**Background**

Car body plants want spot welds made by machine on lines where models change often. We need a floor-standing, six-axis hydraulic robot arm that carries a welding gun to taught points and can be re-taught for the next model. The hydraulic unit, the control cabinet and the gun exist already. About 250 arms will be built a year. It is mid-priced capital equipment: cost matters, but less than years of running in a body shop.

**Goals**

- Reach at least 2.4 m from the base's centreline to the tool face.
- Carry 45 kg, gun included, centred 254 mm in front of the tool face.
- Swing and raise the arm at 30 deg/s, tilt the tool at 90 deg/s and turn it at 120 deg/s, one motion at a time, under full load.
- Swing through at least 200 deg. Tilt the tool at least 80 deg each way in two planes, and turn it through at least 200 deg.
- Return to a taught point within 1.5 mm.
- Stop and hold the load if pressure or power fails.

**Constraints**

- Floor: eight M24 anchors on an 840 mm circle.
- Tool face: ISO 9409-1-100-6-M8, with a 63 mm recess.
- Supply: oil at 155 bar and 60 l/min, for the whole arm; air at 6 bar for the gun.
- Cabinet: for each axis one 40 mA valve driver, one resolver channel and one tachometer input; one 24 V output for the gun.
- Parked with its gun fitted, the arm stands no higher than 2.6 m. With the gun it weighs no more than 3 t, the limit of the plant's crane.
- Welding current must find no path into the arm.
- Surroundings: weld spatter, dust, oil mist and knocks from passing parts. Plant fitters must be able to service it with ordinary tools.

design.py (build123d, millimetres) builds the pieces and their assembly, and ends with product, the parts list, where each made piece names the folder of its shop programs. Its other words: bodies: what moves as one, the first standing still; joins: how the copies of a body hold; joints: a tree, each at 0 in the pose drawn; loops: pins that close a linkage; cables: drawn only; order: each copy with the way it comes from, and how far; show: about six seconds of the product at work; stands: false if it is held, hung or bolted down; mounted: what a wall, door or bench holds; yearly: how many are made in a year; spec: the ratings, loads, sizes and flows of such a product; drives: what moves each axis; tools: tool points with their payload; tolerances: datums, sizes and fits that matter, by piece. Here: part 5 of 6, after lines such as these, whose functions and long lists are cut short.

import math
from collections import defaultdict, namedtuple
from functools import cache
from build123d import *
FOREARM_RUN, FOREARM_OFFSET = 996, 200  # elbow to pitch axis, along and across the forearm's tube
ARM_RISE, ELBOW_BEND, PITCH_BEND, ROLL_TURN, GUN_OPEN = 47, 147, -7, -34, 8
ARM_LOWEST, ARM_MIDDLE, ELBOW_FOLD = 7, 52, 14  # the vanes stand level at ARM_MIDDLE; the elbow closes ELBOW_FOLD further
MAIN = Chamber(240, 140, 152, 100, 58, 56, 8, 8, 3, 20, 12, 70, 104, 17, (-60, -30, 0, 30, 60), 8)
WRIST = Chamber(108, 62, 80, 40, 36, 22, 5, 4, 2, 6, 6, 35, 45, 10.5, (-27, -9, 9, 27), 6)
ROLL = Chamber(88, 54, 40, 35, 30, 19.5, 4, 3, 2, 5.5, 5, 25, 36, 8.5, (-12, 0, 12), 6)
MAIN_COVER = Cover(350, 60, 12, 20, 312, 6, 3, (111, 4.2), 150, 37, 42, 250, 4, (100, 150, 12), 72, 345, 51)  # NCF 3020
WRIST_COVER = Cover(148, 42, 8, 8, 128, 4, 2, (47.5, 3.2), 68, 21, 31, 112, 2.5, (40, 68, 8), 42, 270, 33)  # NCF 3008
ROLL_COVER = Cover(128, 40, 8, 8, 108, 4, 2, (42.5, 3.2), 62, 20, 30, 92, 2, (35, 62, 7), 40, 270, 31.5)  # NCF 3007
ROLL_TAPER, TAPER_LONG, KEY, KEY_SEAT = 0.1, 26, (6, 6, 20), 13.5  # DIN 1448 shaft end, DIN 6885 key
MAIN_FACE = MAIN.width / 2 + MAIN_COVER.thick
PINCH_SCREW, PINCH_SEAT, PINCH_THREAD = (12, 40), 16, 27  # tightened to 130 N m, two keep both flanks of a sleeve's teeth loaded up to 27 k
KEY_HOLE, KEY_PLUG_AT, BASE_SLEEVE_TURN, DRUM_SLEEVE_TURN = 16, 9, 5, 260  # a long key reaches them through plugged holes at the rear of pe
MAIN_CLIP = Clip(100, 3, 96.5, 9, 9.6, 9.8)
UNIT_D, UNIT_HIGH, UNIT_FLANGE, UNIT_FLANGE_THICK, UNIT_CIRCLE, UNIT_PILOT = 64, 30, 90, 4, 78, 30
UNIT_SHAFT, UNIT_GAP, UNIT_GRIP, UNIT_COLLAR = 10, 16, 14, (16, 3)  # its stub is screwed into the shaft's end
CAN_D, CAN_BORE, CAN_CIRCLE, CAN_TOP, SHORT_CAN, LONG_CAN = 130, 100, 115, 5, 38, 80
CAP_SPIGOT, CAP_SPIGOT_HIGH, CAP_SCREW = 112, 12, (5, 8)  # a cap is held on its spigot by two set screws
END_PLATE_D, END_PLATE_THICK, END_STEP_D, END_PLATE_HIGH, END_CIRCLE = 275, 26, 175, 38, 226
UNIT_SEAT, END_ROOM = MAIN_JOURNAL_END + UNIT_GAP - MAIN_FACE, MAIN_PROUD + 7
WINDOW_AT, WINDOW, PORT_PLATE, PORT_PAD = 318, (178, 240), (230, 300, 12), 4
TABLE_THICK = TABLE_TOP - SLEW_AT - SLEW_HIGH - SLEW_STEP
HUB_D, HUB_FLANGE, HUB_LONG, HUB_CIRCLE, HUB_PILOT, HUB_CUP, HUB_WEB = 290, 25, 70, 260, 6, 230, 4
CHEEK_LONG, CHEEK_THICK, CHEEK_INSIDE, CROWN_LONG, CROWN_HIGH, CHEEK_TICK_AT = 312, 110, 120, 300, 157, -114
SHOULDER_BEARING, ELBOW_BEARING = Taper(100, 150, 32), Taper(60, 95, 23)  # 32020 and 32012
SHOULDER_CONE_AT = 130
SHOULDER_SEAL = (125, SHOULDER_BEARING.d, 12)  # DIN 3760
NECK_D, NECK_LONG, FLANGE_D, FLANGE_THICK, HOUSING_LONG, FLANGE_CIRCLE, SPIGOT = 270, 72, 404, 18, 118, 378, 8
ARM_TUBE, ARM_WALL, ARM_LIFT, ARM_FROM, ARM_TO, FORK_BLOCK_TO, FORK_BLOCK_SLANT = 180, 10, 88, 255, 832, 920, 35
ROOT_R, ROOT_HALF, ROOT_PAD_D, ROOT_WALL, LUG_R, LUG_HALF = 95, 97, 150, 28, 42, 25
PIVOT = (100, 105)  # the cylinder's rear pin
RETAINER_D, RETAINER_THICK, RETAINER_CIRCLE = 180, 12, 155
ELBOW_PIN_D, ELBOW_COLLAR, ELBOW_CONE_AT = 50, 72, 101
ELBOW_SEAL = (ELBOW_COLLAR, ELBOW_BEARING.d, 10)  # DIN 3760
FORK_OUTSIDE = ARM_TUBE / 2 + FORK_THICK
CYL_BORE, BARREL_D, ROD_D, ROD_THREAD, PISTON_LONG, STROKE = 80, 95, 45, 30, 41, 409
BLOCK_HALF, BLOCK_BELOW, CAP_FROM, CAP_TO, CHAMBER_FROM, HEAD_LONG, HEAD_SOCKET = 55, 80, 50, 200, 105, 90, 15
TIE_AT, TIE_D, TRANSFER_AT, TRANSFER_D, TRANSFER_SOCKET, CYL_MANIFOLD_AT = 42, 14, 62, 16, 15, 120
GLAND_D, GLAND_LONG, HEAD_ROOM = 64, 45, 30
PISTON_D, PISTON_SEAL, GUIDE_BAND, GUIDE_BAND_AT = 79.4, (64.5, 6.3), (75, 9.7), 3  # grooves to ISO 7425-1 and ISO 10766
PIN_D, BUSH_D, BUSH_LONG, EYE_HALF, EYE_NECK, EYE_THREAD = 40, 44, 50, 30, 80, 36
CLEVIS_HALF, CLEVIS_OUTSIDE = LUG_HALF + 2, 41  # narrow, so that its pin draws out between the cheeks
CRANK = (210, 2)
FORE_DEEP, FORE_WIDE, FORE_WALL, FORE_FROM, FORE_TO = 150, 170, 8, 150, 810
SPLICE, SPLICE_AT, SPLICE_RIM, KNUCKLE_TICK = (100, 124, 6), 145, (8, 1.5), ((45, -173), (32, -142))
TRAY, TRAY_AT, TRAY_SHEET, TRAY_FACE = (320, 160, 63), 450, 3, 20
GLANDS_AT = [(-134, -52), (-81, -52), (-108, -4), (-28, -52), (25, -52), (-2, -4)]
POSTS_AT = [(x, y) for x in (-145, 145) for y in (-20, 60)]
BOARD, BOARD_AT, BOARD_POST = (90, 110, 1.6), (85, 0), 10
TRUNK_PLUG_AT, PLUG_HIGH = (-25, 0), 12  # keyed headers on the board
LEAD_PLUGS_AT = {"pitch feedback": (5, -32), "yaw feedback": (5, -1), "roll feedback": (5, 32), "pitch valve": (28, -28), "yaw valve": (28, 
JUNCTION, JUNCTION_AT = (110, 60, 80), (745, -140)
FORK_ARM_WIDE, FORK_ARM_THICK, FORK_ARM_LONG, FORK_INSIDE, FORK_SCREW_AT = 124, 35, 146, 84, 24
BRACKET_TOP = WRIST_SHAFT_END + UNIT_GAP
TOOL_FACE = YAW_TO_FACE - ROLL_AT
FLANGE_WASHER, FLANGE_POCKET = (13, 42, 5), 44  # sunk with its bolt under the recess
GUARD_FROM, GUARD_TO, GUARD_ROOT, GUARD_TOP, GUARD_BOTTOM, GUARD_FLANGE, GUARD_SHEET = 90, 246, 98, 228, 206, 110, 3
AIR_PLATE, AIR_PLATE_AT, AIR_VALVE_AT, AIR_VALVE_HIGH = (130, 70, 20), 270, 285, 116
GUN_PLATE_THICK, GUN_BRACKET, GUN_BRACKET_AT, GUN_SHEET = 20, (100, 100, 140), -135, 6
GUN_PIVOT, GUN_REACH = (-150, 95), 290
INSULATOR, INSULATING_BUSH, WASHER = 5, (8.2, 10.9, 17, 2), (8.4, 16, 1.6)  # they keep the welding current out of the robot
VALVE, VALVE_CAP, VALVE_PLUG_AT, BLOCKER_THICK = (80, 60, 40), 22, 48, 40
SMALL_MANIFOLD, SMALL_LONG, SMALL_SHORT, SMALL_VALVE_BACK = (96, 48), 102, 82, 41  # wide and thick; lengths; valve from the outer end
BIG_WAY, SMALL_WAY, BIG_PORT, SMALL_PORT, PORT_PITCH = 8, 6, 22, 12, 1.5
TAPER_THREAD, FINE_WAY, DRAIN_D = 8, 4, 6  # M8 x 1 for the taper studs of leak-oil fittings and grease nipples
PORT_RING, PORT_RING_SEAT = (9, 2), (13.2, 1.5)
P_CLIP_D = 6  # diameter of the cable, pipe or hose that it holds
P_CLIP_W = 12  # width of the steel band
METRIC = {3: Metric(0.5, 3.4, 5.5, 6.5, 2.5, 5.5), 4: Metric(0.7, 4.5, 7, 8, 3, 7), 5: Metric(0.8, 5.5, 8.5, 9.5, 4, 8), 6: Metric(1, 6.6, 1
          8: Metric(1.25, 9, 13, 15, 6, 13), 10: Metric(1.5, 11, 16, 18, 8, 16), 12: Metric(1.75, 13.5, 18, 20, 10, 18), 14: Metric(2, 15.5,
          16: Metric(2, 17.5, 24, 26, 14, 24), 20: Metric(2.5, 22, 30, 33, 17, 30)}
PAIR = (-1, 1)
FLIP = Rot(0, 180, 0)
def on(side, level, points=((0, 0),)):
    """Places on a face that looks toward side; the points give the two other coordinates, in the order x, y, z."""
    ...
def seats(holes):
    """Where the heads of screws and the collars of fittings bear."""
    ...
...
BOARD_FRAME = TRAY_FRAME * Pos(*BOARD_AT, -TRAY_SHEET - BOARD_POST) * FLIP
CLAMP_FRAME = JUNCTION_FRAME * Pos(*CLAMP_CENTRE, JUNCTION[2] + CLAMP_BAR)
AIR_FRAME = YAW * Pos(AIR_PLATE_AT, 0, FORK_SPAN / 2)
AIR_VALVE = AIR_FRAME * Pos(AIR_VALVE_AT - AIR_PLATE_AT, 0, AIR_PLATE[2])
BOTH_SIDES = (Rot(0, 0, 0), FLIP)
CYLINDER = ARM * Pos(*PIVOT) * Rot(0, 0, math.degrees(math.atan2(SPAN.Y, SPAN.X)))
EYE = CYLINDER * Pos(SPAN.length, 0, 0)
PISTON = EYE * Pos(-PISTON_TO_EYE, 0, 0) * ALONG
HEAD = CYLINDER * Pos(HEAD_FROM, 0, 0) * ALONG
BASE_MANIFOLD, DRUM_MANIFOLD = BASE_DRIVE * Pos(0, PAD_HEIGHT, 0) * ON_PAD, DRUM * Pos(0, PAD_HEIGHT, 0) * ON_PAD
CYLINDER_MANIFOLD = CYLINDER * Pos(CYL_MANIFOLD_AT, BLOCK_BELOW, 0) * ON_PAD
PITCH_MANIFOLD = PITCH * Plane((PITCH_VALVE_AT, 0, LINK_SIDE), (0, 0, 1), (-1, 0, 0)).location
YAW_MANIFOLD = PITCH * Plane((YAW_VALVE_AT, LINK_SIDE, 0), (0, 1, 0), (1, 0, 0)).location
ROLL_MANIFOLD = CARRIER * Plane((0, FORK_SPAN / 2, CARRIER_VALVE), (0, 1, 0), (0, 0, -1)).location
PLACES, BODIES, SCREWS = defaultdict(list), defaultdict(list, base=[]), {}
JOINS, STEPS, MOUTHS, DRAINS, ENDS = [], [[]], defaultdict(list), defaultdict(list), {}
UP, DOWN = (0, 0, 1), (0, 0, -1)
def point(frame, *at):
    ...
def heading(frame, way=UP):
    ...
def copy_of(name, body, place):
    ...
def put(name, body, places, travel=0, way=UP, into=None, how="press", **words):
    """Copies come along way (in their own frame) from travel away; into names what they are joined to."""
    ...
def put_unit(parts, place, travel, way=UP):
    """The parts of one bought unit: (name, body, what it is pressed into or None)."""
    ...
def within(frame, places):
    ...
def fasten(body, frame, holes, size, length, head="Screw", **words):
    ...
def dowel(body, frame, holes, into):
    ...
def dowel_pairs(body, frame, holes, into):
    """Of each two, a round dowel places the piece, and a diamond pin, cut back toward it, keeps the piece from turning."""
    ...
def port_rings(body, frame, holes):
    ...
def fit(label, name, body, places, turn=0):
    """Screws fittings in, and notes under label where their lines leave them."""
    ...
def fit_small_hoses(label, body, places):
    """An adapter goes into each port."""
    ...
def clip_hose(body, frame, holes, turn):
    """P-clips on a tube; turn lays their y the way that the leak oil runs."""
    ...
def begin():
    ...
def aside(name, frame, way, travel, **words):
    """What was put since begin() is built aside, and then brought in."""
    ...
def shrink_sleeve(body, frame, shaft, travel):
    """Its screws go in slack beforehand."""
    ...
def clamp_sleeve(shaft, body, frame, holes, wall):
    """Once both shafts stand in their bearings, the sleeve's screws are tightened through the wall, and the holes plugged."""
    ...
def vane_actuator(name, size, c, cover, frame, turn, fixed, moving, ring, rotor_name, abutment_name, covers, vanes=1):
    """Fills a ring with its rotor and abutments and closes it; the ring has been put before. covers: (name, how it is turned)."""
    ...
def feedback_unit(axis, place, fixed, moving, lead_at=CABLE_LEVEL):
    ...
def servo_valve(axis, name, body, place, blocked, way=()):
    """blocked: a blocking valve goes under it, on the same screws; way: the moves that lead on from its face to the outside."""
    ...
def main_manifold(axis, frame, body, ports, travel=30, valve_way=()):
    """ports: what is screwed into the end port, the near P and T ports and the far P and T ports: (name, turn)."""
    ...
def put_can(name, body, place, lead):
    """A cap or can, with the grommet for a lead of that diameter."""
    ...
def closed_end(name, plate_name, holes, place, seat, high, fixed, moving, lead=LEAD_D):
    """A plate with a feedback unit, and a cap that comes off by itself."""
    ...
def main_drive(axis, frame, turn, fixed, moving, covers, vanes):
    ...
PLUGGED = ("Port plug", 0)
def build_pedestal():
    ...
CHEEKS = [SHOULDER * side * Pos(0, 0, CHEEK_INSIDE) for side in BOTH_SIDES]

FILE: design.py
def build_turret():
    begin()
    table = put("Turntable", "turret", TABLE)
    dowel_pairs("turret", TABLE, TABLE_HOLES["dowels"], table)
    put("Rod bush", "turret", TABLE * Pos(0, 0, HUB_PILOT - TABLE_THICK), 40, DOWN, into=table)
    put("Grease nipple", "turret", within(TABLE, TABLE_GREASE[0].places), 10)
    put("Cheek", "turret", CHEEKS, 40, (0, 1, 0))
    fasten("turret", TABLE, TABLE_HOLES["cheeks"], 20, 65)
    fasten("turret", TABLE, TABLE_HOLES["rim"], 5, 10)
    hub = Pos(0, 0, HUB_AT) * FLIP
    dowel("turret", TABLE, TABLE_HOLES["hub dowels"], table)
    begin()
    shaft = put("Drive shaft", "turret", Pos(0, 0, DRIVE_SHAFT_FROM + DRIVE_SHAFT_HALF))
    put("Drive hub", "turret", hub, 70, DOWN, into=shaft)
    aside("drive shaft", hub, UP, 30)
    fasten("turret", hub, HUB_HOLES[0], 16, 50)
    aside("turret", TABLE, UP, 600)
    fasten("turret", TABLE, TABLE_HOLES["ring"], 20, 100, "Bolt")
    clamp_sleeve(shaft, "base", UPPER_PEDESTAL, UPPER_HOLES["key"], "Upper pedestal-1")
    top = TABLE * Rot(0, 0, 120)
    feedback_unit("base", top, "turret", "base")
    put_can("Turret can", "turret", top, LEAD_D)
    fasten("turret", top, TURRET_CAN_HOLES, 5, 45)


def build_cylinder():
    barrel, transfer = CYLINDER * Pos(CHAMBER_FROM, 0, 0) * ALONG, CYLINDER * Pos(CAP_TO - TRANSFER_SOCKET, TRANSFER_AT, ROD_PORT[1]) * ALONG
    begin()
    put("Cylinder cap", "cylinder", CYLINDER)
    for name, place, long in (("Barrel", barrel, BARREL_LONG), ("Transfer tube", transfer, TRANSFER_LONG)):
        begin()
        put(name, "cylinder", place)
        put(name + " O-ring", "cylinder", [place * Pos(0, 0, 7) * FLIP, place * Pos(0, 0, long - 7)], 15)
        aside(name.lower(), place, UP, 90)
    begin()
    put("Piston rod", "rod", PISTON)
    piston = put("Piston", "rod", PISTON, 50, DOWN)
    far_band, near_band = (PISTON * Pos(0, 0, z - GUIDE_BAND[1] / 2 + 0.1) for z in GUIDE_BANDS_AT[::-1])
    put("Guide band", "rod", far_band, ROD_FROM + 10, DOWN, into=piston, how="snap")
    put("Piston seal", "rod", PISTON * Pos(0, 0, (PISTON_LONG - PISTON_SEAL[1]) / 2 + 0.1), in_place="opened")  # stretched over the piston, and sized back
    put("Guide band", "rod", near_band, ROD_FROM, DOWN, into=piston, how="snap")
    aside("piston", PISTON, UP, BARREL_LONG + 20)
    begin()
    head, gland = put("Cylinder head", "cylinder", HEAD), HEAD * Pos(0, 0, HEAD_SOCKET + HEAD_ROOM)
    begin()
    put("Gland", "cylinder", gland, into=head)
    put("Gland O-ring", "cylinder", gland * Pos(0, 0, GLAND_RING_AT), 50)
    put("Rod seal", "cylinder", gland * Pos(0, 0, ROD_SEAL_AT + 0.5), in_place="opened")  # seal and wiper are folded into their closed grooves
    put("Rod wiper", "cylinder", gland * Pos(0, 0, WIPER_AT + WIPER[2]) * FLIP, in_place="opened")
    aside("gland", gland, DOWN, 100)
    put("Small plug", "cylinder", within(HEAD, seats(HEAD_HOLES["plug"])), 20)
    aside("cylinder head", HEAD, UP, 250)
    put("Tie rod", "cylinder", within(HEAD, on("+Z", HEAD_LONG + 16, TIES_AT)), 500)
    put("Tie rod nut", "cylinder", within(HEAD, on("+Z", HEAD_LONG, TIES_AT)), 25)
    eye = put("Rod eye", "rod", EYE, 50, (1, 0, 0))
    put("Pin bush", "rod", EYE * Pos(0, 0, -BUSH_LONG / 2), 70, into=eye)
    main_manifold("elbow", CYLINDER_MANIFOLD, "cylinder", [("Accumulator", 0), *[("Elbow fitting", -35)] * 2, *[("Hose elbow", 205)] * 2])
    aside("cylinder", CYLINDER, (0, 1, 0), 200)


def clevis_pin(name, body, frame, half):
    put(name, body, frame, 2 * half + 30)
    fasten(body, frame, pin_screw_hole(half), 6, 16)


def build_upper_arm():
    begin()
    root = put("Arm root", "upper arm", ARM)
    tube = put("Arm tube", "upper arm", ARM_TUBE_FRAME, 50, (1, 0, 0), into=root, how="weld")  # MIG fillet and butt welds
    block = put("Fork block", "upper arm", ARM_TUBE_FRAME, 50, (1, 0, 0), into=tube, how="weld")
    put("Fork plate", "upper arm", ELBOW * Pos(0, 0, ARM_TUBE / 2), 30, into=[tube, block], how="weld")
    put("Fork plate", "upper arm", ELBOW * Pos(0, 0, -FORK_OUTSIDE), 30, DOWN, into=[tube, block], how="weld")
    put("Pin bush", "upper arm", ARM * Pos(*PIVOT, -BUSH_LONG / 2), 70, into=root)
    fasten("upper arm", ARM, ROOT_PINCH[0], *PINCH_SCREW, path=[heading(ARM, (0, ROOT_R + PINCH_SCREW[1], 0))])  # slack, until the shaft is in
    clip_hose("upper arm", ARM_TUBE_FRAME, ARM_CLIP_HOLES, -90)
    build_cylinder()
    clevis_pin("Cap pin", "cylinder", CYLINDER, CLEVIS_OUTSIDE)
    aside("upper arm", TABLE, UP, 700)
    shaft = put("Shoulder shaft", "upper arm", SHOULDER_SHAFT, 500)
    for k, cheek in enumerate(CHEEKS):
        put("Shoulder spacer", "upper arm", cheek * Pos(0, 0, ROOT_FACE - CHEEK_INSIDE), 200)
        put("Shoulder seal", "turret", cheek * Pos(0, 0, 0.5), 180, into=f"Cheek-{k + 1}")
        put_unit([("Shoulder bearing cup", "turret", None), ("Shoulder bearing cone", "upper arm", shaft)], cheek * Pos(0, 0, SHOULDER_CONE_AT - CHEEK_INSIDE), 170)
        put("Cup spacer", "turret", cheek * Pos(0, 0, CUP_BACK), 130)
        put("Grease nipple", "turret", within(cheek, CHEEK_GREASE[0].places), 10)

def build_shoulder_drive():
    housing, far = (cheek * Pos(0, 0, CHEEK_SEAT) for cheek in CHEEKS)
    put("Shim", "turret", far * Pos(0, 0, -SPIGOT), 30)
    put("Bearing cap", "turret", far, 30)
    fasten("turret", far, FAR_CAP_HOLES, 20, 50)
    put("Terminal box", "turret", BOX_FRAME, 20)
    fasten("turret", BOX_FRAME, on("+Z", 5, BOX_SCREWS_AT), 6, 16)
    dowel("turret", CHEEKS[0], CHEEK_HOLES["housing dowels"], "Cheek-1")
    put("Drum housing", "turret", housing, 60)
    fasten("turret", housing, HOUSING_HOLES["cheek"], 20, 110)
    JOINS.append(["Arm root-1", "Shoulder shaft-1", "clamp"])  # now that the shaft stands in its bearings, the root's screws are tightened from between the cheeks
    shrink_sleeve("upper arm", SHOULDER * Pos(0, 0, DRUM_SLEEVE_AT) * Rot(0, 0, DRUM_SLEEVE_TURN), "Shoulder shaft-1", 200)
    begin()
    shaft = main_drive("shoulder", DRUM, ARM_MIDDLE - ARM_RISE, "turret", "upper arm", [("Main cover", Rot(0, 0, 0)), ("Main cover", Rot(180, 0, 0))], 2)
    closed_end("shoulder", "End plate", END_PLATE_HOLES, DRUM * Pos(0, 0, MAIN_FACE), UNIT_SEAT, END_PLATE_HIGH, "turret", "upper arm")
    main_manifold("shoulder", DRUM_MANIFOLD, "turret", [PLUGGED, ("Elbow fitting", 0), PLUGGED, PLUGGED, ("Elbow fitting", 0)])
    aside("shoulder actuator", DRUM, UP, 150)
    fasten("turret", DRUM, on("+Z", MAIN_FACE, cover_bolts(MAIN_COVER)), 20, 300)
    clamp_sleeve(shaft, "turret", housing, HOUSING_HOLES["key"], "Drum housing-1")
    put("Hose shelf", "turret", SHELF_FRAME, 30)
    fasten("turret", SHELF_FRAME, SHELF_HOLES[0], 12, 45)
    put("Hose block", "turret", BLOCK_FRAME, 30)
    fasten("turret", BLOCK_FRAME, BLOCK_SCREWS, 10, 100)
    fit("block inlets", "Long hose fitting", "turret", within(BLOCK_FRAME, seats(BLOCK_INLETS)))
    fit("block to arm", "Hose fitting", "turret", within(BLOCK_FRAME, seats(BLOCK_ARM_PORTS)))
    fit("block to drum", "Tube fitting", "turret", within(BLOCK_FRAME, seats(BLOCK_OUTLETS)))


def build_forearm():
    body, lid = "forearm", TRAY_FRAME * Pos(0, 0, -TRAY[2] - TRAY_SHEET)
    begin()
    knuckle = put("Knuckle", body, FORE)
    tube = put("Forearm tube", body, FORE_TUBE_FRAME, 50, (1, 0, 0), into=knuckle, how="weld")  # MIG fillet and butt welds
    put("Splice plate", body, [FORE * Pos(SPLICE_AT, -FOREARM_OFFSET, 0) * side * Pos(0, 0, FORE_WIDE / 2) for side in BOTH_SIDES], 20, into=[knuckle, tube], how="weld")
    wrist_plate = FORE * Pos(FORE_TO, -FOREARM_OFFSET, 0) * ALONG
    plate = put("Wrist plate", body, wrist_plate, 20, into=tube, how="weld")
    put("Hose bar", body, BAR_FRAME, 20, (0, 1, 0), into=tube, how="weld")
    put("Connection box", body, TRAY_FRAME, 30, (0, -1, 0), into=tube, how="weld")
    dowel(body, wrist_plate, WRIST_PLATE_HOLES[1], plate)
    clip_hose(body, FORE_TUBE_FRAME, FORE_CLIP_HOLES, -90)
    fit("bar inlets", "Hose fitting", body, within(BAR_FRAME, seats(BAR_PORTS[0])))
    fit("bar outlets", "Hose elbow", body, within(BAR_FRAME, seats(BAR_PORTS[1])), 35)
    fit("box glands", "Cable gland", body, within(TRAY_FRAME, TRAY_HOLES[0].places[:3]))
    fit("spare glands", "Blanked gland", body, within(TRAY_FRAME, TRAY_HOLES[0].places[3:]))
    put("Gland nut", body, within(TRAY_FRAME, on("-Z", -TRAY_SHEET, GLANDS_AT)), 70)
    put("Lid post", body, within(TRAY_FRAME, on("-Z", -TRAY_SHEET, POSTS_AT)), 70)
    fasten(body, TRAY_FRAME, TRAY_HOLES[1], 5, 10)
    put("Board post", body, [TRAY_FRAME * place * Pos(0, 0, -TRAY_SHEET) * FLIP for place in TRAY_HOLES[2].places], 70)
    fasten(body, TRAY_FRAME, TRAY_HOLES[2], 3, 8)
    put("Junction board", body, BOARD_FRAME, 70)
    fasten(body, BOARD_FRAME, on("+Z", BOARD[2], BOARD_HOLES_AT), 3, 6)
    put("Box lid", body, lid, 20, DOWN)
    fasten(body, lid, on("-Z", 0, POSTS_AT), 5, 10)
    aside("forearm", FORE, (0, -1, 0), 400)
    for k, (side, lead) in enumerate(zip(BOTH_SIDES, (ELBOW_LEAD_D, 0))):
        frame = ELBOW * side
        pin = put("Elbow pin", body, frame, 120, into=knuckle)
        put("Elbow seal", "upper arm", frame * Pos(0, 0, ARM_TUBE / 2 + 0.5), 60, into=f"Fork plate-{k + 1}")
        put_unit([("Elbow bearing cup", "upper arm", None), ("Elbow bearing cone", body, pin)], frame * Pos(0, 0, ELBOW_CONE_AT), 60)
        retainer = ELBOW * (Rot(0, 0, -90) if lead else Rot(0, 0, 70) * Rot(180, 0, 0)) * Pos(0, 0, FORK_OUTSIDE)
        closed_end("elbow", "Elbow retainer", RETAINER_HOLES, retainer, RETAINER_SEAT, RETAINER_THICK, "upper arm", body, lead)
        put("Small grease nipple", "upper arm", within(retainer, RETAINER_GREASE[0].places), 10)
    clevis_pin("Crank pin", body, FORE * Pos(*CRANK) * Rot(0, 0, 180), FORE_WIDE / 2)
    return wrist_plate


def small_manifold(axis, name, frame, body, long):
    """Pitch and yaw have their blocking valve under the manifold, the roll has it under the servo valve."""
    holes, under = small_manifold_holes(long), BLOCKER_THICK * (long == SMALL_LONG)
    place = frame * Pos(under, 0, 0)
    begin()
    put(name, body, place)
    port_rings(body, place, holes["work"])
    if under:
        put("Gallery plug", body, [place * holes[key].places[0] for key in ("P cross", "T cross")], 15)
        port_rings(body, place, holes["pilot"])
        put("Wrist blocking valve", body, frame, 20, (-1, 0, 0))
        port_rings(body, frame, BLOCKER_WAYS)
    servo_valve(axis, "Wrist servo valve", body, place * small_valve_place(long), not under)
    fit_small_hoses(axis, body, within(place, seats(holes["hoses"])))
    aside(axis + " manifold", frame, (1, 0, 0), 250)
    fasten(body, place, holes["screws"], 8, under + long + 8)


def build_wrist(wrist_plate):
    link = PITCH * Pos(LINK_AT, 0, 0)
    axes = {"pitch": (PITCH * Rot(0, 0, -90), -90 - PITCH_BEND, "forearm", PITCH), "yaw": (YAW * Rot(0, 0, 90), -90, "hand", YAW * Rot(0, 0, 180))}
    begin()
    block = put("Wrist link", "wrist", link)
    for axis, (frame, *_) in axes.items():
        port_rings("wrist", link, LINK_HOLES[axis + " ports"])
        for name in (" dowels", " bracket dowels"):
            dowel_pairs("wrist", link, LINK_HOLES[axis + name], block)
        put("Wrist ring", "wrist", frame, 20, (0, -1, 0))
        fasten("wrist", link, LINK_HOLES[axis + " ring"], 10, 90)
    for k, (axis, (frame, turn, body, bracket)) in enumerate(axes.items()):
        vane_actuator(axis, "Wrist", WRIST, WRIST_COVER, frame, turn, "wrist", body, f"Wrist ring-{k + 1}", "Wrist rotor", "Wrist abutment", [("Wrist cover", side) for side in BOTH_SIDES])
        for side in BOTH_SIDES:
            fasten("wrist", frame * side * Pos(0, 0, WRIST.width / 2), WRIST_COVER_HOLES[0], 8, 50)
        put("Fork arm", body, frame * Rot(0, 0, turn) * Pos(0, 0, FORK_INSIDE), 50)
        put("Fork arm", body, frame * Rot(0, 0, turn) * Pos(0, 0, -FORK_INSIDE - FORK_ARM_THICK), 50, DOWN)
        put("Feedback bracket", "wrist", bracket, 70)
        fasten("wrist", bracket, BRACKET_HOLES["link"], 8, 70)
        top = bracket * Pos(0, 0, BRACKET_TOP)
        feedback_unit(axis, top, "wrist", body)
        put_can("Feedback can", "wrist", top, LEAD_D)
        fasten("wrist", top, LONG_CAN_HOLES, 5, 80)
        small_manifold(axis, "Wrist manifold", PITCH_MANIFOLD if axis == "pitch" else YAW_MANIFOLD, "wrist", SMALL_LONG)
    build_hand()
    aside("wrist", FORE, (1, 0, 0), 60)
    fasten("forearm", wrist_plate, WRIST_PLATE_HOLES[0], 12, 50)
    put("Junction block", "forearm", JUNCTION_FRAME, 30)
    bar = JUNCTION_FRAME * Pos(0, 0, JUNCTION[2])
    put("Clamp bar", "forearm", bar, 100)
    fasten("forearm", bar, CLAMP_BAR_HOLES[0], 8, 100)
    fit("junction inlets", "Hose fitting", "forearm", within(JUNCTION_FRAME, seats(JUNCTION_INLETS)))
    fit_small_hoses("junction outlets", "forearm", within(JUNCTION_FRAME, seats(JUNCTION_OUTLETS)))
    put("Hose clamp", "forearm", CLAMP_FRAME, 20)
    fasten("forearm", CLAMP_FRAME, on("+Z", CLAMP_HIGH, [(0, k * CLAMP_SCREW_AT) for k in PAIR]), 6, 85)


def build_hand():
    body = "hand"
    begin()
    carrier = put("Roll carrier", body, CARRIER)
    dowel(body, CARRIER, CARRIER_HOLES["dowels"], carrier)
    port_rings(body, CARRIER, CARRIER_HOLES["ports"])
    dowel_pairs(body, CARRIER, CARRIER_HOLES["drive dowels"], carrier)
    begin()
    ring = put("Roll ring", body, ROLL_RING)
    shaft = vane_actuator("roll", "Roll", ROLL, ROLL_COVER, ROLL_RING, ROLL_TURN - 90, body, "tool", ring, "Roll rotor", "Roll abutment", list(zip(("Roll cover", "Port cover"), BOTH_SIDES)))
    put("Key", "tool", TOOL * Rot(0, 0, -90) * Pos(KEY_SEAT, 0, KEY_AT) * ALONG, 15, into=shaft)
    aside("roll actuator", ROLL_RING, UP, 100)
    fasten(body, ROLL_RING * Pos(0, 0, ROLL.width / 2), ROLL_COVER_HOLES[0], 8, 130)
    feedback_unit("roll", CARRIER * FLIP, body, "tool")
    put("Tool flange", "tool", TOOL, 40)
    floor = TOOL * Pos(0, 0, POCKET_FLOOR)
    put("Flange washer", "tool", floor, 20)
    fasten("tool", floor, on("+Z", FLANGE_WASHER[2]), 12, 30, "Bolt")
    aside("hand", CARRIER, UP, 80)
    fasten(body, CARRIER, CARRIER_HOLES["fork"], 12, 90)
    small_manifold("roll", "Roll manifold", ROLL_MANIFOLD, body, SMALL_SHORT)
    guard = CARRIER * Plane((-FORK_ARM_WIDE / 2 - GUARD_SHEET, 0, -FORK_ARM_LONG), (0, 1, 0), (-1, 0, 0)).location * GUARD_TURN.inverse()
    put("Valve guard", body, guard, 130)
    fasten(body, guard, GUARD_HOLES, 5, 12)
    put("Air valve plate", body, AIR_FRAME, 20)
    fasten(body, AIR_FRAME, AIR_PLATE_HOLES[0], 8, 35)
    put("Air valve", body, AIR_VALVE, 20)
    ENDS["air valve"] = body, AIR_VALVE * Pos(0, 0, AIR_VALVE_HIGH)
    fasten(body, AIR_FRAME, on("+Z", AIR_PLATE[2] + 6, AIR_VALVE_SCREWS_AT), 5, 16)


def build_gun():
    seat = GUN * Pos(0, 0, -INSULATOR)
    plate, bracket, adapter = seat * Pos(0, 0, -GUN_PLATE_THICK), seat * Pos(GUN_BRACKET_AT, 0, 0) * Rot(180, 0, 0), TOOL * Pos(0, 0, TOOL_FACE)
    bushes = within(plate, GUN_PLATE_HOLES[1].places)
    dowel("tool", TOOL, TOOL_HOLES[1], "Tool flange-1")
    dowel_pairs("tool", adapter, ADAPTER_HOLES[2], put("Gun adapter", "tool", adapter, 30))
    begin()
    gun_plate = put("Gun plate", "tool", plate)
    put("Insulating bush", "tool", bushes, 30)
    for pin, place in zip(("Insulating dowel", "Insulating diamond pin"), GUN_PLATE_HOLES[4].places):
        put(pin, "tool", plate * place * Pos(0, 0, -GUN_DOWEL_SEAT), 20, into=gun_plate)
    aside("gun plate", plate, UP, 20)
    fasten("tool", plate, GUN_PLATE_HOLES[0], 8, 100)
    put("Gun insulator", "tool", seat, 30)
    put("Gun bracket", "tool", bracket, 20, DOWN)
    fasten("tool", bracket, GUN_BRACKET_HOLES, 8, 20)
    opened = GUN * GUN_HINGE * Rot(0, 0, -GUN_OPEN) * GUN_HINGE.inverse()
    STEPS[-1].append({"put": [copy_of("Gun frame", "tool", GUN), copy_of("Gun fixed arm", "tool", GUN), copy_of("Gun moving arm", "gun arm", opened)], "from": heading(GUN), "travel": 140})
    from_side = [heading(GUN, (0, 0, -45)), heading(GUN, (0, -250, 0))]
    put("Washer", "tool", [place * Pos(0, 0, INSULATING_BUSH[3]) for place in bushes], path=from_side)
    fasten("tool", Pos(0, 0, 0), [place * Pos(0, 0, INSULATING_BUSH[3] + WASHER[2]) for place in bushes], 8, 40, path=from_side)


build_pedestal()
build_turret()
build_upper_arm()
build_shoulder_drive()
build_wrist(build_forearm())
build_gun()


# ======== Lines. A route names a body, and then the points that this body carries.
BLUE, ORANGE, HOSE, LEAD_GREY = "#7fb2dc paint", "#e8761a paint", "black rubber", "#4a4640 plastic"
CABLES = []


def line(d, finish, start, *route):
    """start and the route's last item are (body, frame), its z pointing along the line away from what it is fastened to."""
    (body, frame), (end_body, end) = start, route[-1]
    through = [[body, point(frame), heading(frame)]]
    for stop in route[:-1]:
        if isinstance(stop, str):
            body = stop
        else:
            through.append([body, point(stop), heading(stop)] if isinstance(stop, Location) else [body, list(stop)])
    CABLES.append({"d": d, "finish": finish, "through": through + [[end_body, point(end), heading(end, DOWN)]]})


def at(body, place, way):
    return body, Plane(place, z_dir=way).location


def band(d, finish, body, middle, way, long):
    """A tie, sleeve or ferrule round a line."""
    half = Vector(way).normalized() * long / 2
    line(d, finish, at(body, Vector(middle) - half, half), at(body, Vector(middle) + half, -half))


def bent_tube(start, end, straight=60, bend=25):
    """A steel tube that leaves both its nuts straight, and runs straight between two bends."""
    first, second = (frame * Pos(0, 0, straight) for _, frame in (start, end))
    way, back = (second.position - first.position).normalized(), Pos(0, 0, -bend)
    line(16, BLUE, start, first * back, *[Plane(corner.position + way * bend * k, z_dir=way).location for corner, k in ((first, 1), (second, -1))], second * back * FLIP, end)


def facing_back(end):
    return end[0], end[1] * FLIP


def out_of_can(end):
    """Where a feedback unit's lead enters the hole in its can."""
    return end[1] * Pos(0, 0, (CAN_D - UNIT_D) / 2 + 2) * FLIP


def inner_end(bulkhead, f, inside):
    return "base", bulkhead[1] * Pos(0, 0, -f.long - f.stud - inside) * FLIP


FLOOR_LOOP = [(170, 560, 270), (480, 510, 190), (675, 300, 195), (620, -80, 260), "turret", (630, -220, 370), (660, -270, 655), (565, -280, 985), (435, -280, 1245), (320, -275, 1395)]


def leak_oil_lines():
    (front, rear), (yaw_out, yaw_in), (pitch_near, pitch_far), (outer, inner), (lower, upper) = (DRAINS[axis] for axis in ("roll", "yaw", "pitch", "shoulder", "base"))
    from_arm, to_tank = MOUTHS["drains"]
    coil = at("cylinder", (-297, -85, 1569), (1, 0, 0.15)), at("cylinder", (-290, -85, 1487), (1, 0, -0.35))
    for start, *route in (
            (front[0], (-764, 48, 610), (-766, 48, 660), rear[1]),
            (rear[0], (-772, -60, 680), (-790, -125, 735), "wrist", (-790, -130, 810), (-776, -60, 832), yaw_out[0]),
            (yaw_out[1], (-755, 50, 836), (-700, 58, 838), (-645, 50, 841), yaw_in[0]),
            (yaw_in[1], (-630, -60, 850), (-632, -88, 920), (-625, -85, 1000), (-625, -75, 1100), (-632, -73, 1200), (-665, -73, 1245), pitch_near[1]),
            (pitch_near[0], (-770, -55, 1240), (-780, 0, 1236), (-770, 55, 1240), pitch_far[1]),
            # It is clipped along forearm and upper arm, with a free loop over the pitch, one round the elbow's cap, and one to the cylinder.
            (pitch_far[0], (-640, 74, 1250), (-590, 100, 1258), (-578, 150, 1280), "forearm", (-635, 172, 1298), (-710, 155, 1322), (-742, 112, 1375), *MOUTHS["forearm clips"],
             (-850, 110, 2000), (-835, 145, 2130), (-790, 155, 2235), "upper arm", (-690, 155, 2280), (-585, 152, 2225), (-490, 146, 2095), *MOUTHS["upper arm clips"],
             (-232, 108, 1780), (-250, 105, 1715), "cylinder", (-288, 0, 1712), (-322, -72, 1672), (-342, -85, 1600), facing_back(coil[0])),
            (facing_back(coil[1]), (-322, -104, 1468), (-250, -108, 1330), "turret", (-120, -105, 1250), (150, -100, 1275), (205, -170, 1330), (225, -275, 1480), (185, -315, 1545), inner[1]),
            (inner[0], (200, -400, 1425), (200, -490, 1435), (200, -570, 1445), outer[0]),
            (inner_end(from_arm, SMALL_FITTING, BULKHEAD_INSIDE / 2), (-110, 245, 205), (-175, 90, 200), lower[0]),
            (lower[1], (-140, -150, 245), (0, -215, 310), (120, -165, 385), (155, -115, 440), upper[1]),
            (upper[0], (192, 15, 440), (200, 55, 385), (235, 140, 280), (140, 285, 220), inner_end(to_tank, SMALL_FITTING, BULKHEAD_INSIDE / 2))):
        line(DRAIN_D, HOSE, start, *route)
    line(14, BLUE, coil[0], (-253, -85, 1575), (-199, -85, 1561), (-168, -85, 1535), (-174, -85, 1500), (-201, -85, 1465), (-255, -85, 1474), coil[1])
    beside = [stop if isinstance(stop, str) else (stop[0] - 16, stop[1] - 8, stop[2] - 10) for stop in FLOOR_LOOP]
    line(DRAIN_D, "#a8957a rubber", from_arm, (-40, 530, 215), (60, 560, 220), *beside, (235, -430, 1340), (180, -565, 1322), outer[1])
    for before, middle, after in zip(FLOOR_LOOP[5:8], FLOOR_LOOP[6:9], FLOOR_LOOP[7:10]):
        band(38, "zinc steel", "turret", Vector(middle) - (5, 2, 3), Vector(after) - Vector(before), 10)
    band(32, "zinc steel", "turret", FLOOR_LOOP[-2], Vector(FLOOR_LOOP[-1]) - Vector(FLOOR_LOOP[-3]), 36)

def oil_lines():
    (pressure, back), (pressure_in, back_in) = MOUTHS["tees"], MOUTHS["block inlets"]
    line(36, "#a8957a rubber", pressure, (20, 690, 290), (190, 810, 285), (520, 830, 260), (845, 650, 250), (915, 300, 250), (895, -20, 305), "turret", (860, -120, 505), (770, -170, 725), (650, -190, 1000), (560, -200, 1290), pressure_in)
    line(24, "#3a302c rubber", back, (160, 680, 265), (480, 660, 200), (790, 480, 160), (875, 200, 180), (905, -20, 260), "turret", (895, -120, 505), (825, -150, 785), (715, -150, 995), (595, -145, 1270), back_in)
    band(42, HOSE, "turret", point(pressure_in[1], 0, 0, 4), DOWN, 48)
    loops = [(-178, 238, 372), (-226, 232, 270), (-205, 255, 150), (-105, 300, 108)], [(-125, 185, 388), (-215, 165, 290), (-190, 190, 145), (-75, 255, 72), (15, 308, 120)]
    for banjo, loop, bulkhead in zip(MOUTHS["base"], loops, MOUTHS["base supply"]):  # DN10, long enough to follow the connection plate off its pad
        line(17, HOSE, banjo, *loop, bulkhead)
    for outlet, inlet in zip(MOUTHS["block to drum"], MOUTHS["shoulder"]):
        bent_tube(outlet, inlet)
    for outlet, inlet, y, drop in zip(MOUTHS["block to arm"], MOUTHS["elbow"][2:], (80, 45), (0, 30)):
        line(22, "#5c4c40 rubber", outlet, (450 + drop, 70, 1580 - drop), (300 + drop, y, 1320 - drop), (40, y, 1190), "cylinder", (-210 + drop, 95, 1185 + drop), inlet)
    (far, near), (inner, outer) = MOUTHS["elbow"][:2], MOUTHS["bar inlets"]
    risers = at("cylinder", (-410, -105, 1675), (-0.2, -0.1, 1)), at("cylinder", (-362, -100, 1650), (-0.15, -0.1, 1))
    for elbow, riser in zip((far, near), risers):
        line(22, BLUE, elbow, facing_back(riser))
        for d, finish, below, long in ((27, BLUE, 22, 44), (32, "zinc steel", 54, 16)):
            band(d, finish, "cylinder", point(riser[1], 0, 0, -below), heading(riser[1]), long)
    coupling, slope = ((-340, -240, 2075), (-490, -255, 2235)), (-0.68, -0.06, 0.73)
    adapters = at("forearm", (-690, -255, 2030), (0.6, 0, 0.8)), at("forearm", (-690, -200, 2015), (0.8, 0, 0.6))
    line(24, HOSE, risers[0], (-412, -135, 1775), "upper arm", (-318, -205, 1920), at("upper arm", coupling[0], [-v for v in slope]))
    line(27, "zinc steel", at("upper arm", coupling[0], slope), at("upper arm", coupling[1], [-v for v in slope]))
    line(24, HOSE, at("upper arm", coupling[1], slope), (-595, -260, 2295), (-672, -260, 2225), "forearm", (-668, -256, 2110), adapters[0])
    line(22, HOSE, risers[1], (-355, -125, 1760), "upper arm", (-288, -175, 1960), (-325, -190, 2100), (-425, -195, 2165), "forearm", (-540, -200, 2105), adapters[1])
    for inlet, adapter in zip((outer, inner), adapters):
        line(26, ORANGE, inlet, facing_back(adapter))
    sweeps = [(357, -66, 33), (380, -79, -30), (445, -101, -52), (513, -101, -16), (559, -114, 78)], [(375, -42, 105), (392, -63, 29), (445, -88, 0), (504, -106, 24), (552, -118, 115)]
    for outlet, sweep, inlet in zip(MOUTHS["bar outlets"], sweeps, MOUTHS["junction inlets"]):  # compact DN12, looped along the forearm's inner face
        line(20, HOSE, outlet, *[point(FORE, *stop) for stop in sweep], inlet)
    wrist = {"pitch": ["wrist", (-590, -205, 1110), (-590, -285, 995), (-640, -350, 965), (-700, -342, 1002)], "yaw": ["wrist", (-555, -145, 1020), (-500, -125, 890), (-425, -65, 890), (-385, -15, 990)],
             "roll": ["wrist", (-635, -215, 1010), "hand", (-745, -215, 850), (-785, -150, 700), (-705, -105, 610), (-610, -75, 535), (-545, -25, 550)]}
    for k, (axis, way) in enumerate(wrist.items()):
        for j, inlet in enumerate(reversed(MOUTHS[axis])):  # return, then pressure, as the junction block's galleries lie
            y, x = -105 - 40 * j, -528 - 10 * k
            beside = [stop if isinstance(stop, str) else (stop[0] + 9 * j, stop[1] - 9 * j, stop[2] + 14 * j) for stop in way]
            line(11, HOSE, MOUTHS["junction outlets"][2 * k + j], (x - 8, y, 1415 - 27 * k), (x - 25 - 5 * k, y, 1220), *beside, inlet)


def signal_lines():
    glands = [("turret", BOX_FRAME * place * Pos(0, 0, BOX_GLAND_LONG)) for place in BOX_GLANDS]
    strip = [[("turret", gland * Pos(0, 0, -BOX_GLAND_LONG - STRIP_INSET)), gland] for _, gland in glands]
    socket = "base", PORT_FACE * Pos(*SOCKET_AT, PORT_PLATE[2] - 22) * FLIP
    conduit = MOUTHS["conduit"][0]
    line(6, LEAD_GREY, socket, (-50, 345, 310), (0, 336, 298), (80, 306, 345), (150, 262, 412), ENDS["base valve"])
    floor_loop = [*FLOOR_LOOP, (235, -265, 1340), (210, -256, 1250)]
    arm_loop = [(260, -190, 1170), (310, 60, 1170), (210, 350, 1100), (-20, 430, 985), (-185, 385, 968), (-325, 300, 1015), (-430, 200, 1180), "cylinder", (-450, 135, 1340), (-410, 115, 1490), (-385, 110, 1620),
                (-485, 110, 1725), "forearm", (-655, 118, 1840), (-850, 125, 1890), (-965, 50, 1910), (-990, -80, 1890), (-990, -125, 1815)]
    box_gland = MOUTHS["box glands"][2][1]
    line(22, "#3a302c rubber", conduit, *floor_loop, glands[0])  # two conduits, and the trunk cable in each
    line(22, HOSE, glands[1], *arm_loop, ("forearm", box_gland))
    line(10, LEAD_GREY, socket, (-55, 330, 358), (0, 338, 412), (55, 330, 358), conduit[1] * Pos(0, 0, -CONDUIT_GLAND_HIGH - GLAND_STUD), conduit[1], *floor_loop, glands[0][1] * FLIP, strip[0][0])
    line(10, LEAD_GREY, *strip[1], *arm_loop, box_gland * FLIP, box_gland * Pos(0, 0, -GLAND_HIGH - GLAND_STUD) * FLIP, point(TRAY_FRAME, -60, -4, -44), point(TRAY_FRAME, 40, 0, -44),
         ("forearm", BOARD_FRAME * Pos(*TRUNK_PLUG_AT, BOARD[2] + 6)))
    line(ELBOW_LEAD_D, "#5c4c40 rubber", *strip[2], (-130, -270, 1170), (-270, -200, 1150), (-330, -140, 1270), (-240, -135, 1440), "upper arm", (-260, -120, 1590), (-435, -125, 1775), (-515, -135, 1865), (-580, -150, 1970), (-610, -156, 2070),
         out_of_can(ENDS["elbow feedback"]), ENDS["elbow feedback"])
    line(6, LEAD_GREY, *strip[3], (-170, -265, 1155), (-285, -130, 1135), "cylinder", (-290, 80, 1140), (-245, 125, 1250), ENDS["elbow valve"])
    line(6, LEAD_GREY, *strip[5], (85, -290, 1122), (180, -290, 1190), (222, -275, 1400), (140, -275, 1610), (-50, -345, 1668), (-150, -375, 1670), ENDS["shoulder valve"])
    line(LEAD_D, "#5c4c40 rubber", *strip[6], (135, -275, 1125), (370, -330, 1225), (170, -520, 1225), (15, -665, 1240), (0, -680, 1300), out_of_can(ENDS["shoulder feedback"]), ENDS["shoulder feedback"])
    line(LEAD_D, LEAD_GREY, *strip[4], (60, -268, 1132), (175, -250, 1130), (205, -120, 1128), (165, 60, 1126), out_of_can(ENDS["base feedback"]), ENDS["base feedback"])
    across = [[(-1010, -105, 1755), (-925, -135, 1645), (-840, -165, 1520), (-740, -205, 1385)], [(-1005, -100, 1715), (-935, -125, 1625), (-850, -160, 1500), (-755, -205, 1370)]]
    clamp = CLAMP_FRAME * Pos(0, -18, CLAMP_HIGH / 2) * ALONG
    tails = {"pitch feedback": (0, ["wrist", (-690, -232, 1232), (-800, -215, 1225), (-830, -160, 1175), out_of_can(ENDS["pitch feedback"])]),
             "pitch valve": (0, ["wrist", (-690, -240, 1200), (-775, -235, 1140), (-805, -195, 1100)]),
             "yaw feedback": (0, ["wrist", (-690, -255, 1120), (-795, -225, 1090), (-855, -165, 1035), (-865, -140, 925), out_of_can(ENDS["yaw feedback"])]),
             "yaw valve": (0, ["wrist", (-600, -190, 1120), (-560, -195, 960), (-520, -160, 895), (-465, -60, 925), (-470, 70, 955), (-520, 95, 969)]),
             "roll valve": (1, ["wrist", (-600, -180, 1080), (-515, -135, 865), "hand", (-465, -40, 875), (-465, 70, 885), (-495, 135, 860), (-535, 105, 845)]),
             "roll feedback": (1, ["wrist", (-680, -265, 1100), (-745, -265, 880), "hand", (-750, -195, 745), (-760, -95, 790), (-760, -25, 797)]),
             "air valve": (1, ["wrist", (-700, -265, 1080), (-790, -260, 860), "hand", (-850, -210, 620), (-920, -110, 545), (-972, -30, 595)])}
    for name, (k, tail) in tails.items():
        gland = MOUTHS["box glands"][k][1]
        line(LEAD_D, LEAD_GREY, ("forearm", BOARD_FRAME * Pos(*LEAD_PLUGS_AT[name], BOARD[2] + PLUG_HIGH)), point(TRAY_FRAME, 10, -40, -42), point(TRAY_FRAME, GLANDS_AT[k][0] + 30, GLANDS_AT[k][1], -40),
             gland * Pos(0, 0, -GLAND_HIGH - GLAND_STUD), gland, *across[k], clamp * Pos(0, 0, -20), clamp * Pos(0, 0, 22), *tail, ENDS[name])
    for k, way in enumerate(across):  # the sleeves round the leads
        line(18, "#3a302c rubber", MOUTHS["box glands"][k], *way, ("forearm", clamp * Pos(0, 0, -18) * FLIP))


def gun_lines():
    """The cell's welding transformer and air main hang overhead, and are coupled to the red sleeve on the forearm."""
    clamp = CLAMP_FRAME * Pos(0, 10, CLAMP_HIGH / 2) * ALONG
    sleeve = at("forearm", (-672, -213, 1362), (0.6, 0, -0.8))
    line(38, "#a83a22 rubber", at("forearm", (-825, -190, 1515), (0.72, -0.1, -0.68)), facing_back(sleeve))
    down = [clamp * Pos(0, 0, 30), "wrist", (-660, -250, 1150), (-725, -295, 1020), "hand", (-785, -285, 850), (-835, -255, 710)]
    line(36, HOSE, sleeve, clamp, *down, "tool", (-925, -200, 470), (-985, -140, 310), (-965, 0, 200), (-810, 110, 225), ("tool", GUN * Pos(2 * GUN_TIP_AT - GUN_PIVOT[0] + GUN_ARM / 2, 0, 160) * ALONG))
    air = [("hand", AIR_VALVE * Pos(22, k * 10, 30) * ALONG) for k in PAIR]
    line(12, HOSE, sleeve, clamp * Pos(0, 12, 0), "wrist", (-645, -250, 1130), (-705, -290, 1000), "hand", (-760, -270, 830), (-815, -200, 620), (-850, -110, 510), (-855, -25, 520), air[1])
    line(12, HOSE, air[0], (-890, -15, 540), (-970, -80, 455), "tool", (-995, -95, 360), (-960, 0, 290), (-860, 150, 340), (-800, 175, 380), ("tool", GUN * Pos(125, 0, GUN_AXIS) * ALONG))


oil_lines()
leak_oil_lines()
signal_lines()
gun_lines()

C45, CRMO, S355, ALU = "steel C45", "alloy steel 42CrMo4", "structural steel S355", "aluminium 6061-T6"
FILLED_PTFE = ("PTFE", "#6b5a3c plastic")
MADE = {
    "Lower pedestal": ("cast iron", BLUE), "Upper pedestal": ("cast iron", BLUE), "Notice plate": ("aluminium 5052-H32", "#c8921e paint"), "Connection plate": (S355, BLUE), "Drive plate": (S355, BLUE),
    "Main ring": (C45, BLUE), "Main cover": (C45, BLUE), "Base cover": (C45, BLUE), "Base rotor": (CRMO, "steel"), "Shoulder rotor": (CRMO, "steel"), "Main vane": (C45, "steel"),
    "Main seal": FILLED_PTFE, "End plate": (C45, BLUE), "Feedback cap": (ALU, BLUE), "Main manifold": (ALU, BLUE), "Coupling sleeve": (CRMO, "steel"),
    "Drive shaft": (CRMO, "steel"), "Drive hub": (CRMO, "steel"), "Turntable": ("cast iron", BLUE), "Cheek": (S355, BLUE), "Cup spacer": (C45, "steel"), "Drum housing": ("cast iron", BLUE),
    "Bearing cap": (C45, BLUE), "Shoulder shaft": (CRMO, "steel"), "Shoulder spacer": (C45, "steel"), "Hose shelf": (S355, BLUE), "Hose block": (ALU, BLUE),
    "Arm root": ("cast steel", BLUE), "Arm tube": (S355, BLUE), "Fork plate": (S355, BLUE), "Elbow retainer": (C45, BLUE), "Elbow pin": (CRMO, "steel"),
    "Cylinder cap": (C45, BLUE), "Cylinder head": (C45, BLUE), "Barrel": (S355, BLUE), "Transfer tube": (S355, BLUE), "Gland": ("phosphor bronze", "bronze"), "Piston": (C45, "steel"),
    "Piston rod": ("hardened shaft steel", "chrome"), "Rod eye": (C45, "blackened steel"), "Cap pin": (CRMO, "blackened steel"), "Crank pin": (CRMO, "blackened steel"),
    "Knuckle": ("cast steel", BLUE), "Forearm tube": (S355, ORANGE), "Splice plate": (S355, "#5a5048 paint"), "Wrist plate": (S355, ORANGE), "Hose bar": (S355, ORANGE),
    "Connection box": ("mild steel S235", ORANGE), "Box lid": ("mild steel S235", ORANGE), "Junction board": ("FR4", "green"), "Junction block": (ALU, ORANGE), "Clamp bar": (S355, ORANGE),
    "Wrist link": (ALU, ORANGE), "Wrist ring": (C45, "blackened steel"), "Wrist cover": (C45, ORANGE), "Wrist rotor": (CRMO, "steel"), "Wrist vane": (C45, "steel"), "Wrist seal": FILLED_PTFE,
    "Fork arm": (C45, ORANGE), "Feedback bracket": (ALU, ORANGE), "Feedback can": (ALU, ORANGE), "Wrist manifold": (ALU, ORANGE),
    "Roll carrier": (ALU, ORANGE), "Roll ring": (C45, ORANGE), "Roll cover": (C45, ORANGE), "Port cover": (C45, ORANGE), "Roll rotor": (CRMO, "steel"), "Roll vane": (C45, "steel"),
    "Roll seal": FILLED_PTFE, "Roll manifold": (ALU, ORANGE), "Valve guard": ("mild steel S235", ORANGE), "Air valve plate": (ALU, ORANGE), "Tool flange": (C45, ORANGE),
    "Gun adapter": (C45, "blackened steel"), "Gun plate": (S355, "black paint"), "Gun bracket": ("mild steel S235", "#d2571e paint"), "Hatch cover": (S355, BLUE),
    "Main corner seal": FILLED_PTFE, "Wrist corner seal": FILLED_PTFE, "Roll corner seal": FILLED_PTFE,
    "Base abutment": (C45, "steel"), "Shoulder abutment": (C45, "steel"), "Wrist abutment": (C45, "steel"), "Roll abutment": (C45, "steel"),
    "Main abutment seal": FILLED_PTFE, "Wrist abutment seal": FILLED_PTFE, "Roll abutment seal": FILLED_PTFE,
    "Still rod": (C45, "steel"), "Rod anchor": (C45, BLUE), "Turret can": (ALU, BLUE), "Fork block": (S355, BLUE), "Gun insulator": ("phenolic laminate", "#5a3a22 plastic")}


def thread(male, d, pitch, start, end):
    return {"male": male, "d": d, "pitch": pitch, "from": start, "to": end}


def threads_in(holes):
    return [thread(False, holes.tap, holes.pitch, point(place), point(place, 0, 0, -holes.thread)) for place in holes.places]


def bought(name, material, finish, grams, **words):
    return {"bought": name, "material": material, "finish": finish, "grams": grams, **words}


def screwed_in(name, finish, grams, size, stud, material="steel", pitch=PORT_PITCH):
    return bought(name, material, finish, grams, threads=[thread(True, size, pitch, [0, 0, 0], [0, 0, -stud])])


def stud_union(name, grams, f, union, end, *more):
    threads = [thread(True, f.thread, PORT_PITCH, [0, 0, 0], [0, 0, -f.stud]), thread(True, union.thread, PORT_PITCH, [0, 0, end - union.grip - 2], [0, 0, end]), *more]
    return bought(name, "steel", "zinc steel", grams, threads=threads)


def on_union(name, grams, union):
    return bought(name, "steel", "zinc steel", grams, threads=[thread(False, union.thread, PORT_PITCH, [0, 0, -union.grip], [0, 0, 0])])


def o_ring(inside, cord):
    return {"bought": f"ORING {inside:g}x{cord:g}", "material": "rubber NBR", "finish": "black rubber"}


BARREL_RING, TRANSFER_RING, GLAND_RING = (90, BARREL_CORD), (12.5, TRANSFER_CORD), (59, BARREL_CORD)
TIE_LONG = 470
SERVO_VALVE = "two-stage servo valve ISO 10372-04, {} l/min, 210 bar, 40 mA"
FEEDBACK = "resolver 7 V 2.5 kHz with DC tachometer, pancake unit with inner bellows coupling and M10 stub"
GUN_UNIT = "spot-welding gun with air-over-oil intensifier cylinder and spring return, 3 kN at the tips, water-cooled"
LIP_SEAL = "rotary shaft seal {} x {} x {}, type A, NBR"
P_CLIP = f"P-clip {P_CLIP_D} mm, band {P_CLIP_W} wide, rubber-lined steel, M5"
SLEWING_RING = "crossed roller slewing bearing 350 x 580 x 62"
BOUGHT = {
    **{name: {"bought": f"{'ISO4762' if head == 'Screw' else 'ISO4017'} M{size}x{length}", **({"finish": BLUE} if length == 300 or head == "Bolt" else {})} for name, (head, size, length) in SCREWS.items()},
    **{f"Dowel {d}x{long}": {"bought": f"ISO2338 {d}x{long}"} for d, long in ((20, 40), (16, 32), (10, 24), (8, 16), (6, 12))},
    **{f"Diamond pin {d}x{2 * d}": bought(f"diamond locating pin {d} x {2 * d} with press-fit shank, hardened steel", "steel", "ground steel", grams) for d, grams in ((16, 40), (8, 5), (6, 2))},
    **{f"Dowel {d}x{long}": bought(f"hardened dowel pin {d} m6 x {long}, steel, ISO 8734", "steel", "ground steel", grams) for d, long, grams in ((20, 100, 245), (10, 55, 34), (8, 32, 12.5))},
    "Key": bought("parallel key DIN6885 A {} x {} x {}".format(*KEY), "steel", "steel", 5),
    **{f"{size} bearing {ring} ring": bought(f"full-complement cylindrical roller bearing NCF {number}, {c.journal} x {cover.bearing_d} x {cover.bearing_wide}", "bearing steel 100Cr6", "ground steel", grams)
       for size, number, c, cover, weights in (("Main", "3020 C3", MAIN, MAIN_COVER, (1400, 750)), ("Wrist", 3008, WRIST, WRIST_COVER, (200, 110)), ("Roll", 3007, ROLL, ROLL_COVER, (165, 95)))
       for ring, grams in zip(("inner", "outer"), weights)},
    **{f"{axis} bearing {ring}": bought(f"taper roller bearing {number}, {b.bore} x {b.d} x {b.wide}", "bearing steel 100Cr6", "ground steel", grams)
       for axis, number, b, weights in (("Shoulder", 32020, SHOULDER_BEARING, (480, 1420)), ("Elbow", 32012, ELBOW_BEARING, (150, 440))) for ring, grams in zip(("cup", "cone"), weights)},
    **{name: part for size, c, cover, grams in (("Main", MAIN, MAIN_COVER, 22), ("Wrist", WRIST, WRIST_COVER, 3), ("Roll", ROLL, ROLL_COVER, 2)) for name, part in (
        (f"{size} backing ring", bought("square-section ring NBR 90, {:g} x {:g} x {:g}".format(*backing_ring(c, cover)), "rubber NBR", "black rubber", grams / 5)),
        (f"{size} glide ring", bought("rotary shaft seal {} x {:g} x {:g}, PTFE glide ring in an NBR energiser, ISO 7425-2, 300 bar".format(c.journal, *cover.glide), "rubber NBR and PTFE", "#6b5a3c plastic", round(grams / 2))),
        (f"{size} O-ring", o_ring(cover.ring_d, cover.cord)),
        (f"{size} lip seal", bought(LIP_SEAL.format(*cover.lip), "rubber NBR", "black rubber", cover.lip[1] * cover.lip[2] / 22)),
        (f"{size} seal strip", bought(f"NBR T-section sealing strip for a slot of {c.seal}, {c.strip} high, cut to length", "rubber NBR", "black rubber", grams / 4)),
        (f"{size} abutment strip", bought(f"NBR T-section sealing strip for a slot of {c.seal}, {c.strip} high, {c.width} long", "rubber NBR", "black rubber", grams / 8)))},
    "Port O-ring": o_ring(*PORT_RING), "Barrel O-ring": o_ring(*BARREL_RING), "Transfer tube O-ring": o_ring(*TRANSFER_RING), "Gland O-ring": o_ring(*GLAND_RING),
    "Piston seal": bought("double-acting piston seal 80 x 64.5 x 6.3, PTFE-bronze glide ring on an NBR energiser, ISO 7425-1, 400 bar", "rubber NBR and PTFE", "#6b5a3c plastic", 19),
    "Guide band": bought("split piston guide ring 80 x 75 x 9.7, PTFE-bronze, ISO 10766", "PTFE", "#6b5a3c plastic", 17),
    "Rod seal": bought("hydraulic rod seal 45 x 55 x 7, polyurethane u-cup, 400 bar", "TPU", "blue rubber", 6), "Rod wiper": bought("rod wiper 45 x 53 x 4, polyurethane", "TPU", "blue rubber", 3),
    **{name: bought(LIP_SEAL.format(*size), "rubber NBR", "black rubber", grams) for name, size, grams in (("Shoulder seal", SHOULDER_SEAL, 75), ("Elbow seal", ELBOW_SEAL, 35))},
    **{f"Grommet {d}": bought(f"rubber sleeve grommet for a {CABLE_WAY} mm hole and a {d} mm cable", "rubber NBR", "black rubber", 2) for d in (LEAD_D, ELBOW_LEAD_D)},
    "Blind grommet": bought(f"blind rubber grommet for a {CABLE_WAY} mm hole", "rubber NBR", "black rubber", 2), "Set screw": {"bought": "ISO4026 M{}x{}".format(*CAP_SCREW)},
    "Key hole plug": bought(f"blind rubber grommet for a {KEY_HOLE} mm hole", "rubber NBR", "black rubber", 4),
    "P-clip band": bought(P_CLIP, "zinc steel", "zinc steel", 4.4), "P-clip liner": bought(P_CLIP, "rubber", "black rubber", 0.7, flexible=True),
    "Main circlip": bought(f"shaft circlip DIN 471 {MAIN_CLIP.shaft} x {MAIN_CLIP.thick}, groove {MAIN_CLIP.groove} x {MAIN_CLIP.thick + 0.15:g}", "spring steel", "blackened spring steel", 54),
    "Shim": bought("shim ring DIN 988 120 x 150 x 1", "steel", "steel", 50), "Rod bush": bought("wrapped composite bush 20 x 23 x 20", "steel, bronze and PTFE", "bronze", 15),
    "Grease nipple": screwed_in("grease nipple M8x1, DIN 71412 A, straight", "zinc steel", 4.4, TAPER_THREAD, NIPPLE_STUD, pitch=1),
    "Small grease nipple": screwed_in("grease nipple M6, DIN 71412 A, straight", "zinc steel", 3.1, 6, NIPPLE_STUD, pitch=1),
    "Pin bush": bought("wrapped composite bush 40 x 44 x 50", "steel, bronze and PTFE", "bronze", 100),
    "Slewing ring inner": bought(SLEWING_RING, "bearing steel", "ground steel", 31000), "Slewing ring outer": bought(SLEWING_RING, "bearing steel", "ground steel", 38000, threads=threads_in(SLEW_THREADS)),
    "Feedback unit": bought(FEEDBACK, "aluminium", "black paint", 330),
    "Feedback shaft": bought(FEEDBACK, "stainless steel", "steel", 170, threads=[thread(True, UNIT_SHAFT, METRIC[UNIT_SHAFT].pitch, [0, 0, -UNIT_GAP], [0, 0, -UNIT_GAP - UNIT_GRIP])]),
    "Main servo valve": bought(SERVO_VALVE.format(57), "aluminium", "black paint", 1000), "Wrist servo valve": bought(SERVO_VALVE.format(19), "aluminium", "aluminium", 1000),
    "Blocking valve": bought("pilot-operated blocking and cross-port relief sandwich valve ISO 10372-04, 210 bar", "steel", "blackened steel", 1500),
    "Wrist blocking valve": bought("pilot-operated blocking and cross-port relief valve, flange-mounted, 20 l/min, 210 bar", "aluminium", ORANGE, 620),
    **{f"Drain {kind}": screwed_in(f"banjo {kind} for 6 mm leak-oil hose, M8 x 1 taper", "nickel", 18, TAPER_THREAD, DRAIN_STUD, "brass", 1) for kind in ("tee", "elbow")},
    "Drain bulkhead": screwed_in("bulkhead hose coupling DN6, M12 x 1.5", "zinc steel", 65, SMALL_PORT, SMALL_FITTING.stud),
    "Long hose fitting": screwed_in("crimped hose fitting DN16 with long hexagon, M22 x 1.5", "zinc steel", 310, BIG_PORT, BIG_FITTING.stud),
    "Hose fitting": screwed_in("crimped hose fitting DN12, M22 x 1.5", "zinc steel", 220, BIG_PORT, BIG_FITTING.stud),
    "Bulkhead fitting": stud_union("bulkhead union 18L to 12L, M22 x 1.5", 170, BIG_FITTING, UNION_18, BULKHEAD_END, thread(True, UNION_12.thread, PORT_PITCH, [0, 0, -BULKHEAD_BACK], [0, 0, UNION_12.nut - BULKHEAD_BACK])),
    "Swivel tee": on_union("run tee 18L with swivel nut M26 x 1.5, and a DN16 hose end on its run", 420, UNION_18),
    "Swivel hose elbow": on_union("crimped 90 degree hose end DN10 with swivel nut M18 x 1.5", 110, UNION_12),
    "Base hose elbow": screwed_in("banjo hose elbow DN10, M22 x 1.5", "zinc steel", 230, BIG_PORT, BIG_FITTING.stud),
    "Tube fitting": screwed_in("tube fitting 16 mm, M22 x 1.5", "zinc steel", 110, BIG_PORT, BIG_FITTING.stud),
    "Elbow fitting": screwed_in("banjo elbow fitting 16 mm, M22 x 1.5", BLUE, 240, BIG_PORT, BIG_FITTING.stud),
    "Hose elbow": screwed_in("banjo hose elbow DN12, M22 x 1.5", "blackened steel", 240, BIG_PORT, BIG_FITTING.stud),
    "Hose adapter": stud_union("straight stud union 8L, M12 x 1.5", 24, SMALL_FITTING, UNION_8, ADAPTER_END),
    "Small hose fitting": on_union("crimped hose end DN6 with swivel nut M14 x 1.5", 50, UNION_8),
    "Gallery plug": screwed_in("taper blanking screw M8 x 1, DIN 906", "zinc steel", 2.4, TAPER_THREAD, TAPER_THREAD, pitch=1),
